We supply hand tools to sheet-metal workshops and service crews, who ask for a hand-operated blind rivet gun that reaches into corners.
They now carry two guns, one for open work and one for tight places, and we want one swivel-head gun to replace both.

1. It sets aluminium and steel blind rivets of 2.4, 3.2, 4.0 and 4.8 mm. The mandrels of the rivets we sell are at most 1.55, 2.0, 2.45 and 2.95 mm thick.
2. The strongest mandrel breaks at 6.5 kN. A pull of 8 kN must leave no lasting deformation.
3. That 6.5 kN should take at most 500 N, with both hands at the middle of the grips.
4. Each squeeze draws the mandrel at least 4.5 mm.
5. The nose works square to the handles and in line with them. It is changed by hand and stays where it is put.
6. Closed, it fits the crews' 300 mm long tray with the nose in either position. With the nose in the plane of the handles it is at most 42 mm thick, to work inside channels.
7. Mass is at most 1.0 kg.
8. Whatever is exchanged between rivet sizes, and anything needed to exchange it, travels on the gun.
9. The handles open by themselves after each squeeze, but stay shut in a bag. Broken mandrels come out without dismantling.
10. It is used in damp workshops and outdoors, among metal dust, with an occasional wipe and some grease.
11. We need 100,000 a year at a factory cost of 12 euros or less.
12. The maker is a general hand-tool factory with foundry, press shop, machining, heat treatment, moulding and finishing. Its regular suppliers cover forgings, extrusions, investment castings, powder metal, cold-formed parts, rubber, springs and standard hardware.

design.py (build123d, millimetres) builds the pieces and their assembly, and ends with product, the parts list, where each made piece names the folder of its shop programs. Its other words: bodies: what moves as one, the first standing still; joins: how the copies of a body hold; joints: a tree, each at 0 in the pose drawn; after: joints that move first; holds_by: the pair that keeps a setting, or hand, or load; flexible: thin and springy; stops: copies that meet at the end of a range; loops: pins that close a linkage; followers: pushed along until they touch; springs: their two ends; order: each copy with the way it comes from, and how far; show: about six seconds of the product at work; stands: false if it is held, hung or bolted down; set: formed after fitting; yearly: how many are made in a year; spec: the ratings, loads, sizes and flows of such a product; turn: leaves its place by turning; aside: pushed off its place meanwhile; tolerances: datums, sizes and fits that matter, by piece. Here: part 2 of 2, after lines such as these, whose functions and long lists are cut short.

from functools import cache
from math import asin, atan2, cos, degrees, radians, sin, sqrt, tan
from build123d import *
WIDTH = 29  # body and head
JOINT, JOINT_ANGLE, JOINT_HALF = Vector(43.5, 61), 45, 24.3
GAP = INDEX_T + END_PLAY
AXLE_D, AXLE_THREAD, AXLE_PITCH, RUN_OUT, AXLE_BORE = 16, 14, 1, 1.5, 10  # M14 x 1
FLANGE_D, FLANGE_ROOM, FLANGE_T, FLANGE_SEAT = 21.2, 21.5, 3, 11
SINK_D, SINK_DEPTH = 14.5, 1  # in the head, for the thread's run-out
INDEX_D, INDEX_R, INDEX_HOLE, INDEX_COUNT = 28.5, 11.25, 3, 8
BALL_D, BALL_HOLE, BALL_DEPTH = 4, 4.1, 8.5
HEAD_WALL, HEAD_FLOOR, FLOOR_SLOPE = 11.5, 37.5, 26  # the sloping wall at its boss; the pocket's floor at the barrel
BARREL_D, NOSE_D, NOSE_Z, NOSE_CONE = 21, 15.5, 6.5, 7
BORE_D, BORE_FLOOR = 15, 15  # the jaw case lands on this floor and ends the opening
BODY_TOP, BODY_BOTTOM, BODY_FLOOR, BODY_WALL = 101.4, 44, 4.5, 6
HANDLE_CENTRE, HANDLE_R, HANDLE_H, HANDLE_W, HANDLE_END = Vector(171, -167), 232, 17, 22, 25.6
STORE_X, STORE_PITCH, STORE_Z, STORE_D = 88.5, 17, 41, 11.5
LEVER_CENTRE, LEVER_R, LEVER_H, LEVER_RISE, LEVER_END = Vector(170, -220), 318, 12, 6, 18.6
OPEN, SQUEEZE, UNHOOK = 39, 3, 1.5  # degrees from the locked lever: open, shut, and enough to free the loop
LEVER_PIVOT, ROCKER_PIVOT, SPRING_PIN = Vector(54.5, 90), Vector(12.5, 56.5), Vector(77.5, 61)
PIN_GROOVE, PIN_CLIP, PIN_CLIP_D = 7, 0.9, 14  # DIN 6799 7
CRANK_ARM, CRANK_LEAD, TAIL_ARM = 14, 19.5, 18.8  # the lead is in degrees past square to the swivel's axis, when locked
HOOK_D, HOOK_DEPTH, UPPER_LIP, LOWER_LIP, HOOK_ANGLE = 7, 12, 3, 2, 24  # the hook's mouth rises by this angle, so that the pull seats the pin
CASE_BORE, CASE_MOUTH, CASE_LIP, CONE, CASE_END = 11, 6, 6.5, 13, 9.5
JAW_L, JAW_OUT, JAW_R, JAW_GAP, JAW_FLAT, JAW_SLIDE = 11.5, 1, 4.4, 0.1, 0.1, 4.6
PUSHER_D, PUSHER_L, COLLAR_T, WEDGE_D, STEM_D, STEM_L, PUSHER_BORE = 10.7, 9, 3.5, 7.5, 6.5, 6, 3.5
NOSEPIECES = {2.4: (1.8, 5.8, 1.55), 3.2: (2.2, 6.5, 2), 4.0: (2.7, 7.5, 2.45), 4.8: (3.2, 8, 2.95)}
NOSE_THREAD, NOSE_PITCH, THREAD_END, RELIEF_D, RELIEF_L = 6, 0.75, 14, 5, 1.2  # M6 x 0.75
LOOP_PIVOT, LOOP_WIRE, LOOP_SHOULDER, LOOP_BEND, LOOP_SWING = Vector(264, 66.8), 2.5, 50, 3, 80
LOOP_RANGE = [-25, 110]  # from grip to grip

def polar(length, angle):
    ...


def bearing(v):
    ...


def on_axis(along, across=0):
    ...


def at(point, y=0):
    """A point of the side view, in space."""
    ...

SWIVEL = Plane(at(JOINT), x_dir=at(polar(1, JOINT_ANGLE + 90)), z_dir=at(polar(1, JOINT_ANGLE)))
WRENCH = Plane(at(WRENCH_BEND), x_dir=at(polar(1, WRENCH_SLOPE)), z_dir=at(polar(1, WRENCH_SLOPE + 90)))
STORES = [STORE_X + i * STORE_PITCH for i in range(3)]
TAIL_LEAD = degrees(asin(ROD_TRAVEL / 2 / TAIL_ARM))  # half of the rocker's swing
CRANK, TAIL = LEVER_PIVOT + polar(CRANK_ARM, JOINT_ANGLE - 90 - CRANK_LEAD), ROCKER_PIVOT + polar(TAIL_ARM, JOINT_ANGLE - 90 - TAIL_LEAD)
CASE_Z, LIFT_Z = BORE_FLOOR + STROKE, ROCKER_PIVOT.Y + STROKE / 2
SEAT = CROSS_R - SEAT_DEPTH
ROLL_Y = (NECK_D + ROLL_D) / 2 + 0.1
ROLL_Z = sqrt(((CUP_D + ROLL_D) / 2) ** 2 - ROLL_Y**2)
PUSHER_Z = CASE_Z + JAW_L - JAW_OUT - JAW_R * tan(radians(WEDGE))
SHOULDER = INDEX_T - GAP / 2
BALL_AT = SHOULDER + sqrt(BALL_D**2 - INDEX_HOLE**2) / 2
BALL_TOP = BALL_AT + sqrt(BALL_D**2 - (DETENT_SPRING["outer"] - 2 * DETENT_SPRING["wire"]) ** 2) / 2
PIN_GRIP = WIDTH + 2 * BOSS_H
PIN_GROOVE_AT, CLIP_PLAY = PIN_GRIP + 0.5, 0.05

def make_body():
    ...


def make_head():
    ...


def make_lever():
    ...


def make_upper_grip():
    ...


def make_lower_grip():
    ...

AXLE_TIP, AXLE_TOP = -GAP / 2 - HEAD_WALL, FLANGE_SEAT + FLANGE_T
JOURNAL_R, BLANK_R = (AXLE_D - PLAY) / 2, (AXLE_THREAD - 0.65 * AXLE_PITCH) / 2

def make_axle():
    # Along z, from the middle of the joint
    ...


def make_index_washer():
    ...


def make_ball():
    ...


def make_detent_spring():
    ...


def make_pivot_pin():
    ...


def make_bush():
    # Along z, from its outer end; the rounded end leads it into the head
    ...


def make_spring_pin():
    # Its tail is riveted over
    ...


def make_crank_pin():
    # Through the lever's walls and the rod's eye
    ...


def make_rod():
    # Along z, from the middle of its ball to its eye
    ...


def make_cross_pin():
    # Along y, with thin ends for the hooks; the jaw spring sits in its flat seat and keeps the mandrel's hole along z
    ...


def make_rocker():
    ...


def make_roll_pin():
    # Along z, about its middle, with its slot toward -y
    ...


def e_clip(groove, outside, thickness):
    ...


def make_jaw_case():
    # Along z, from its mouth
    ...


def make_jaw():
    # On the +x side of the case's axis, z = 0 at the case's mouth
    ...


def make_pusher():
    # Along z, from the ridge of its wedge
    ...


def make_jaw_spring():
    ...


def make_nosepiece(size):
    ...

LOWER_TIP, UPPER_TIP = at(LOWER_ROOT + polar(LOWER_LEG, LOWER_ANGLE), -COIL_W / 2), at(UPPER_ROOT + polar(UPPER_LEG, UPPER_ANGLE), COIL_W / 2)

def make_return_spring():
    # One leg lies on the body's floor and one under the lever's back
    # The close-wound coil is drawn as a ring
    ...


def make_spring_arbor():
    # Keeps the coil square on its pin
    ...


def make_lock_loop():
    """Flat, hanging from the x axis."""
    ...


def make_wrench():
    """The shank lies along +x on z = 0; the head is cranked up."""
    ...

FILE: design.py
if __name__ == "__main__":
    def across(point, y):
        """On a pin's axis, with z away from the viewer."""
        return Plane(at(point, y), x_dir=(1, 0, 0), z_dir=(0, 1, 0)).location

    def swivel(along, side=0):
        return SWIVEL.location * Pos(side, 0, along)

    def aimed(point, angle):
        """At a point of the side view, with z at that angle."""
        return Plane(at(point), x_dir=at(polar(1, angle - 90)), z_dir=at(polar(1, angle))).location

    fork = aimed(ROCKER_PIVOT, JOINT_ANGLE - TAIL_LEAD)
    hanging = Plane(at(LOOP_PIVOT), x_dir=(0, 1, 0), z_dir=at(polar(1, bearing(LOOP_PIVOT - HANDLE_CENTRE) - 90))).location
    pin, pin_clip, bush, roll_pin, jaw = make_pivot_pin(), e_clip(PIN_GROOVE, PIN_CLIP_D, PIN_CLIP), make_bush(), make_roll_pin(), make_jaw()
    assembly = Compound(children=[
        make_body(),  # Body-1
        make_head(),  # Head-1
        make_lever(),  # Lever-1
        make_upper_grip(),  # Upper grip-1
        make_lower_grip(),  # Lower grip-1
        hanging * make_lock_loop(),  # Lock loop-1
        WRENCH.location * make_wrench(),  # Wrench-1
        *[across(point, -PIN_GRIP / 2) * pin for point in (LEVER_PIVOT, ROCKER_PIVOT)],  # Pivot pin
        *[across(point, PIN_GROOVE_AT - PIN_GRIP / 2 + CLIP_PLAY / 2) * pin_clip for point in (LEVER_PIVOT, ROCKER_PIVOT)],  # Pin clip
        *[across(ROCKER_PIVOT, side * PIN_GRIP / 2) * Rot(90 + side * 90, 0, 0) * bush for side in (-1, 1)],  # Bush
        across(SPRING_PIN, -WIDTH / 2) * make_spring_pin(),  # Spring pin-1
        across(SPRING_PIN, 0) * make_spring_arbor(),  # Spring arbor-1
        make_return_spring(),  # Return spring-1
        swivel(0) * make_axle(),  # Axle-1
        swivel(-GAP / 2) * make_index_washer(),  # Index washer-1
        swivel(BALL_AT, -INDEX_R) * make_ball(),  # Detent ball-1
        swivel(BALL_TOP, -INDEX_R) * make_detent_spring(),  # Detent spring-1
        across(CRANK, 0) * make_crank_pin(),  # Crank pin-1
        aimed(TAIL, bearing(CRANK - TAIL)) * make_rod(),  # Rod-1
        fork * make_rocker(),  # Rocker-1
        *[fork * Pos(TAIL_ARM, side * ROLL_Y, ROLL_Z) * Rot(side * -50 - 90, 90, 0) * roll_pin for side in (1, -1)],  # Roll pin
        Pos(0, 0, LIFT_Z) * Rot(0, 180, 0) * make_cross_pin(),  # Cross pin-1
        Pos(0, 0, CASE_Z) * make_jaw_case(),  # Jaw case-1
        *[Pos(0, 0, CASE_Z) * Rot(0, 0, angle) * jaw for angle in (0, 180)],  # Jaw
        Pos(0, 0, PUSHER_Z) * make_pusher(),  # Pusher-1
        Pos(0, 0, PUSHER_Z + PUSHER_L) * make_jaw_spring(),  # Jaw spring-1
        make_nosepiece(4.8),  # Nosepiece 4.8-1
        Pos(STORES[0], 0, STORE_Z - NOSE_Z) * make_nosepiece(2.4),  # Nosepiece 2.4-1
        Pos(STORES[1], 0, STORE_Z - NOSE_Z) * make_nosepiece(3.2),  # Nosepiece 3.2-1
        Pos(STORES[2], 0, STORE_Z - NOSE_Z) * make_nosepiece(4.0),  # Nosepiece 4.0-1
    ])


def thread(male, d, start, end):
    return {"male": male, "d": d, "pitch": {AXLE_THREAD: AXLE_PITCH, NOSE_THREAD: NOSE_PITCH}[d], "from": list(start), "to": list(end)}


Y, UP = [0, 1, 0], [0, 0, 1]
ALONG, ASIDE, OUTWARD = SWIVEL.z_dir, -SWIVEL.x_dir, at(TAIL - ROCKER_PIVOT).normalized()
product = {
    "name": "Swivel-head hand riveter",
    "yearly": 100000,
    "pieces": {
        "Body": {"folder": "body", "material": "aluminium A380", "finish": "#f7d600 paint",
                 "threads": [thread(False, NOSE_THREAD, (x, 0, STORE_Z), (x, 0, BODY_BOTTOM + BODY_FLOOR)) for x in STORES]},
        "Head": {"folder": "head", "material": "aluminium A380", "finish": "#f7d600 paint",
                 "threads": [thread(False, NOSE_THREAD, (0, 0, NOSE_Z), (0, 0, BORE_FLOOR)), thread(False, AXLE_THREAD, at(on_axis(-GAP / 2 - SINK_DEPTH)), at(on_axis(-GAP / 2 - HEAD_WALL)))]},
        "Lever": {"folder": "lever", "material": "steel C45", "finish": "#f7d600 paint"},
        "Upper grip": {"folder": "upper_grip", "material": "TPE", "finish": "#34362c plastic"},
        "Lower grip": {"folder": "lower_grip", "material": "TPE", "finish": "#34362c plastic"},
        "Lock loop": {"folder": "lock_loop", "material": "spring steel", "finish": "chrome", "flexible": True},
        "Wrench": {"folder": "wrench", "material": "steel C45", "finish": "chrome"},
        "Pivot pin": {"folder": "pivot_pin", "material": "bolt steel 23MnB4", "finish": "chrome"},
        "Spring pin": {"folder": "spring_pin", "material": "cold-heading steel C10C", "finish": "zinc steel", "set": True},
        "Return spring": {"folder": "return_spring", "material": "spring steel", "finish": "blackened steel"},
        "Spring arbor": {"folder": "spring_arbor", "material": "sintered steel", "finish": "blackened steel"},
        "Bush": {"folder": "bush", "material": "sintered steel", "finish": "blackened steel"},
        "Axle": {"folder": "axle", "material": "alloy steel 42CrMo4", "finish": "blackened steel",
                 "threads": [thread(True, AXLE_THREAD, (0, 0, AXLE_TIP), (0, 0, SHOULDER - RUN_OUT))]},
        "Index washer": {"folder": "index_washer", "material": "steel C45", "finish": "blackened steel"},
        "Detent spring": {"folder": "detent_spring", "material": "spring steel", "finish": "blackened steel"},
        "Rod": {"folder": "rod", "material": "alloy steel 42CrMo4", "finish": "blackened steel"},
        "Cross pin": {"folder": "cross_pin", "material": "alloy steel 42CrMo4", "finish": "blackened steel"},
        "Crank pin": {"folder": "crank_pin", "material": "alloy steel 42CrMo4", "finish": "blackened steel"},
        "Rocker": {"folder": "rocker", "material": "alloy steel 42CrMo4", "finish": "blackened steel"},
        "Jaw case": {"folder": "jaw_case", "material": "alloy steel 42CrMo4", "finish": "blackened steel"},
        "Jaw": {"folder": "jaw", "material": "tool steel O1", "finish": "steel"},
        "Pusher": {"folder": "pusher", "material": "sintered steel", "finish": "blackened steel"},
        "Jaw spring": {"folder": "jaw_spring", "material": "spring steel", "finish": "blackened steel"},
        **{f"Nosepiece {size}": {"folder": f"nosepiece_{size * 10:.0f}", "material": "bolt steel 23MnB4", "finish": "nickel",
                                 "threads": [thread(True, NOSE_THREAD, (0, 0, NOSE_Z + RELIEF_L), (0, 0, THREAD_END))]} for size in NOSEPIECES},
        "Pin clip": {"bought": "DIN6799 7"},
        "Roll pin": {"bought": "slotted spring pin ISO 8752 3 x 12, heavy duty, 6.32 kN", "material": "spring steel", "finish": "oiled spring steel", "grams": 0.393, "flexible": True},
        "Detent ball": {"bought": "BALL 4"},
    },
    "bodies": {
        "frame": ["Body-1"],
        "head": ["Head-1", "Bush-1", "Bush-2", "Axle-1", "Index washer-1", "Nosepiece 4.8-1", "Pivot pin-2", "Pin clip-2"],
        "lever": ["Lever-1", "Upper grip-1", "Wrench-1", "Crank pin-1"],
        "rod": ["Rod-1"],
        "rocker": ["Rocker-1", "Roll pin-1", "Roll pin-2"],
        "case": ["Jaw case-1", "Cross pin-1", "Jaw spring-1"],
        "rear jaw": ["Jaw-1"], "front jaw": ["Jaw-2"], "pusher": ["Pusher-1"],
        "loop": ["Lock loop-1"], "ball": ["Detent ball-1"],
    },
    "joins": [["Lower grip-1", "Body-1", "snap"], ["Upper grip-1", "Lever-1", "snap"],  # stretched on until the bead drops into its notch
              ["Wrench-1", "Upper grip-1", "press"],  # a friction slot: it is pulled out by hand for use
              ["Axle-1", "Head-1", "glue"],  # thread lock
              ["Bush-1", "Head-1", "press"], ["Bush-2", "Head-1", "press"],
              ["Spring pin-1", "Body-1", "stake"], ["Roll pin-1", "Rocker-1", "press"], ["Roll pin-2", "Rocker-1", "press"]],
    "joints": [
        {"name": "lever", "type": "hinge", "on": "frame", "moves": "lever", "at": at(LEVER_PIVOT), "axis": [0, -1, 0], "range": [-SQUEEZE, OPEN], "after": {"lock": LOOP_SWING}},
        {"name": "lock", "type": "hinge", "on": "lever", "moves": "loop", "at": at(LOOP_PIVOT), "axis": [0, -1, 0], "range": LOOP_RANGE, "after": {"lever": -UNHOOK},
         "holds_by": ["Lock loop-1", "Upper grip-1"]},
        {"name": "swivel", "type": "hinge", "on": "frame", "moves": "head", "at": at(JOINT), "axis": ALONG, "holds_by": ["Detent ball-1", "Index washer-1"]},
        {"name": "detent", "type": "slide", "on": "frame", "moves": "ball", "at": at(on_axis(BALL_AT, -INDEX_R)), "axis": ALONG, "range": [0, 0.7]},
        # The play of the pins and the swivel, which lets the lever open 4.5 degrees further, is left out of the linkage
        {"name": "rod", "type": "turn-slide", "on": "lever", "moves": "rod", "at": at(CRANK), "axis": Y},  # the eye floats on its pin as the head turns
        {"name": "rocker", "type": "hinge", "on": "head", "moves": "rocker", "at": at(ROCKER_PIVOT), "axis": [0, -1, 0]},
        {"name": "pull", "type": "turn-slide", "on": "head", "moves": "case", "at": [0, 0, CASE_Z + 5], "axis": UP, "about": Y},  # it tilts a little in the barrel
        # The jaws lie loose in the cone, parted by the pusher's wedge; here each has a slide
        *[{"name": name, "type": "slide", "on": "case", "moves": name, "at": [0, 0, CASE_Z], "axis": at(polar(1, 90 - side * CONE)), "range": [0, JAW_SLIDE]} for name, side in (("rear jaw", 1), ("front jaw", -1))],
        {"name": "pusher", "type": "slide", "on": "case", "moves": "pusher", "at": [0, 0, PUSHER_Z], "axis": UP, "range": [0, JAW_SLIDE]},
    ],
    "loops": [{"between": ["rod", "rocker"], "type": "ball", "at": at(TAIL), "axis": ALONG},
              {"between": ["rocker", "case"], "at": [0, 0, LIFT_Z], "axis": Y}],  # the pin lies in open hooks
    "followers": [{"joint": "detent", "between": ["Detent ball-1", "Index washer-1"], "toward": -1},
                  {"joint": "rear jaw", "between": ["Jaw-1", "Nosepiece 4.8-1"], "toward": -1},
                  {"joint": "front jaw", "between": ["Jaw-2", "Nosepiece 4.8-1"], "toward": -1},
                  {"joint": "pusher", "between": ["Pusher-1", "Jaw-1", "Jaw-2"], "toward": -1}],
    "stops": [{"joint": "lever", "at": -SQUEEZE, "between": ["Lever-1", "Body-1"]}, {"joint": "lever", "at": OPEN, "between": ["Jaw case-1", "Head-1"]},
              *[{"joint": "lock", "at": end, "between": ["Lock loop-1", grip]} for end, grip in zip(LOOP_RANGE, ("Lower grip-1", "Upper grip-1"))]],

    "springs": [{"copy": "Return spring-1", "from": ["frame", LOWER_TIP], "to": ["lever", UPPER_TIP]},  # the upper tip slides along the lever
                {"copy": "Jaw spring-1", "from": ["pusher", [0, 0, PUSHER_Z + PUSHER_L]], "to": ["case", [0, 0, LIFT_Z - SEAT]]},
                {"copy": "Detent spring-1", "from": ["ball", at(on_axis(BALL_TOP, -INDEX_R))], "to": ["frame", at(on_axis(GAP / 2 + BALL_DEPTH, -INDEX_R))]}],

    "order": [
        {"put": ["Body-1"]},
        {"put": ["Lower grip-1"], "turn": {"at": at(HANDLE_CENTRE), "axis": Y, "angle": HANDLE_END + 6}, "from": [1, 0, 0], "travel": 10},
        {"put": ["Axle-1"], "from": ALONG, "travel": 90},  # on a driver, with the joint face up: it pilots washer and head
        *[{"put": [copy], "from": -ALONG, "travel": 30} for copy in ("Detent spring-1", "Detent ball-1", "Index washer-1")],
        {"group": "head", "steps": [{"put": ["Head-1"]}, {"put": ["Bush-1"], "from": [0, -1, 0], "travel": 20}, {"put": ["Bush-2"], "from": Y, "travel": 20}]},
        {"put": ["@head"], "from": -ALONG, "travel": 30},  # the axle is screwed into it
        {"group": "jaw case", "steps": [{"put": ["Jaw case-1"]}, *[{"put": [copy], "from": UP, "travel": 60} for copy in ("Jaw-1", "Jaw-2", "Pusher-1", "Jaw spring-1")],
                                        {"put": ["Cross pin-1"], "from": Y, "travel": 30}]},
        {"put": ["@jaw case"], "from": UP, "travel": 70},
        {"put": ["Rocker-1"], "path": [at(polar(4, -TAIL_LEAD - HOOK_ANGLE)), ASIDE * 24, [0, 0, -50]]},
        {"put": ["Pivot pin-2"], "from": [0, -1, 0], "travel": 40},
        {"put": ["Pin clip-2"], "from": [-1, 0, 0], "travel": 30},
        {"group": "lever", "steps": [{"put": ["Lever-1"]}, {"put": ["Rod-1"], "from": -ALONG, "travel": 30}, {"put": ["Crank pin-1"], "from": Y, "travel": 30}]},
        {"put": ["@lever"], "from": ALONG, "travel": 110},  # the cup's mouth leads the ball in
        {"group": "spring", "steps": [{"put": ["Return spring-1"]}, {"put": ["Spring arbor-1"], "from": Y, "travel": 25}]},
        # The ball isn't pinned yet, so the lever stands 45 degrees open on the fixture's pilot: the spring goes in under its back nearly unwound,
        # the pivot pin pushes the pilot out, and closing winds the spring. Here the lever is drawn back instead
        {"put": ["@spring"], "path": [[36, 0, 30], [0, -40, 0]], "aside": {copy: ALONG * 80 for copy in ("Lever-1", "Crank pin-1", "Rod-1")}},
        *[{"put": [copy], "from": [0, -1, 0], "travel": 40} for copy in ("Spring pin-1", "Pivot pin-1")],
        {"put": ["Pin clip-1"], "from": [-1, 0, 0], "travel": 30},
        {"put": ["Roll pin-1", "Roll pin-2"], "from": OUTWARD, "travel": 30},  # driven in through the head's open underside
        {"group": "grip", "steps": [{"put": ["Upper grip-1"]}, {"put": ["Wrench-1"], "from": -WRENCH.x_dir, "travel": 50}]},
        {"put": ["@grip"], "turn": {"at": at(LEVER_CENTRE), "axis": Y, "angle": LEVER_END + 10}, "from": [1, 0, 0], "travel": 10},
        {"put": ["Lock loop-1"], "turn": {"at": at(LOOP_PIVOT), "axis": [0, -1, 0], "angle": LOOP_SWING}, "from": [1, 0, -0.5], "travel": 30},  # its ends are sprung apart over the lug
        {"put": [f"Nosepiece {size}-1" for size in NOSEPIECES], "from": [0, 0, -1], "travel": 20},  # screwed in; any of the four fits the nose
    ],
    "show": [{"move": {"lever": -UNHOOK}, "seconds": 0.3}, {"move": {"lock": LOOP_SWING}, "seconds": 0.6}, {"move": {"lever": OPEN}, "seconds": 1}, {"move": {"lever": -SQUEEZE}, "seconds": 1},
             {"move": {"swivel": 180}, "seconds": 1.5}, {"move": {"lever": OPEN}, "seconds": 0.8}, {"move": {"lever": -SQUEEZE}, "seconds": 0.8}],
    "stands": False,
    # The axle's length from flange to shoulder sets the swivel's end play; both faces lie in one heading die
    "tolerances": {"Axle": {"datums": [[0, FLANGE_D / 2 - 1, FLANGE_SEAT]], "features": [{"at": [0, JOURNAL_R - 0.4, SHOULDER], "place": 0.1}]}},
    # The travel is the case's, less the pins' play; closing and biting leave a mandrel 4.6 to 5.2 of it
    # The pull snaps a usual 4.8 steel rivet, which takes both hands; it acts between jaws and nosepiece
    "spec": {"size": [287, 35, None], "grams": 850, "work": [{"drive": "lever", "by": "hand", "out": "pull.slide", "travel": 6, "newtons": 6500}],
             "loads": [{"joint": "lever", "newtons": 500}]},
}
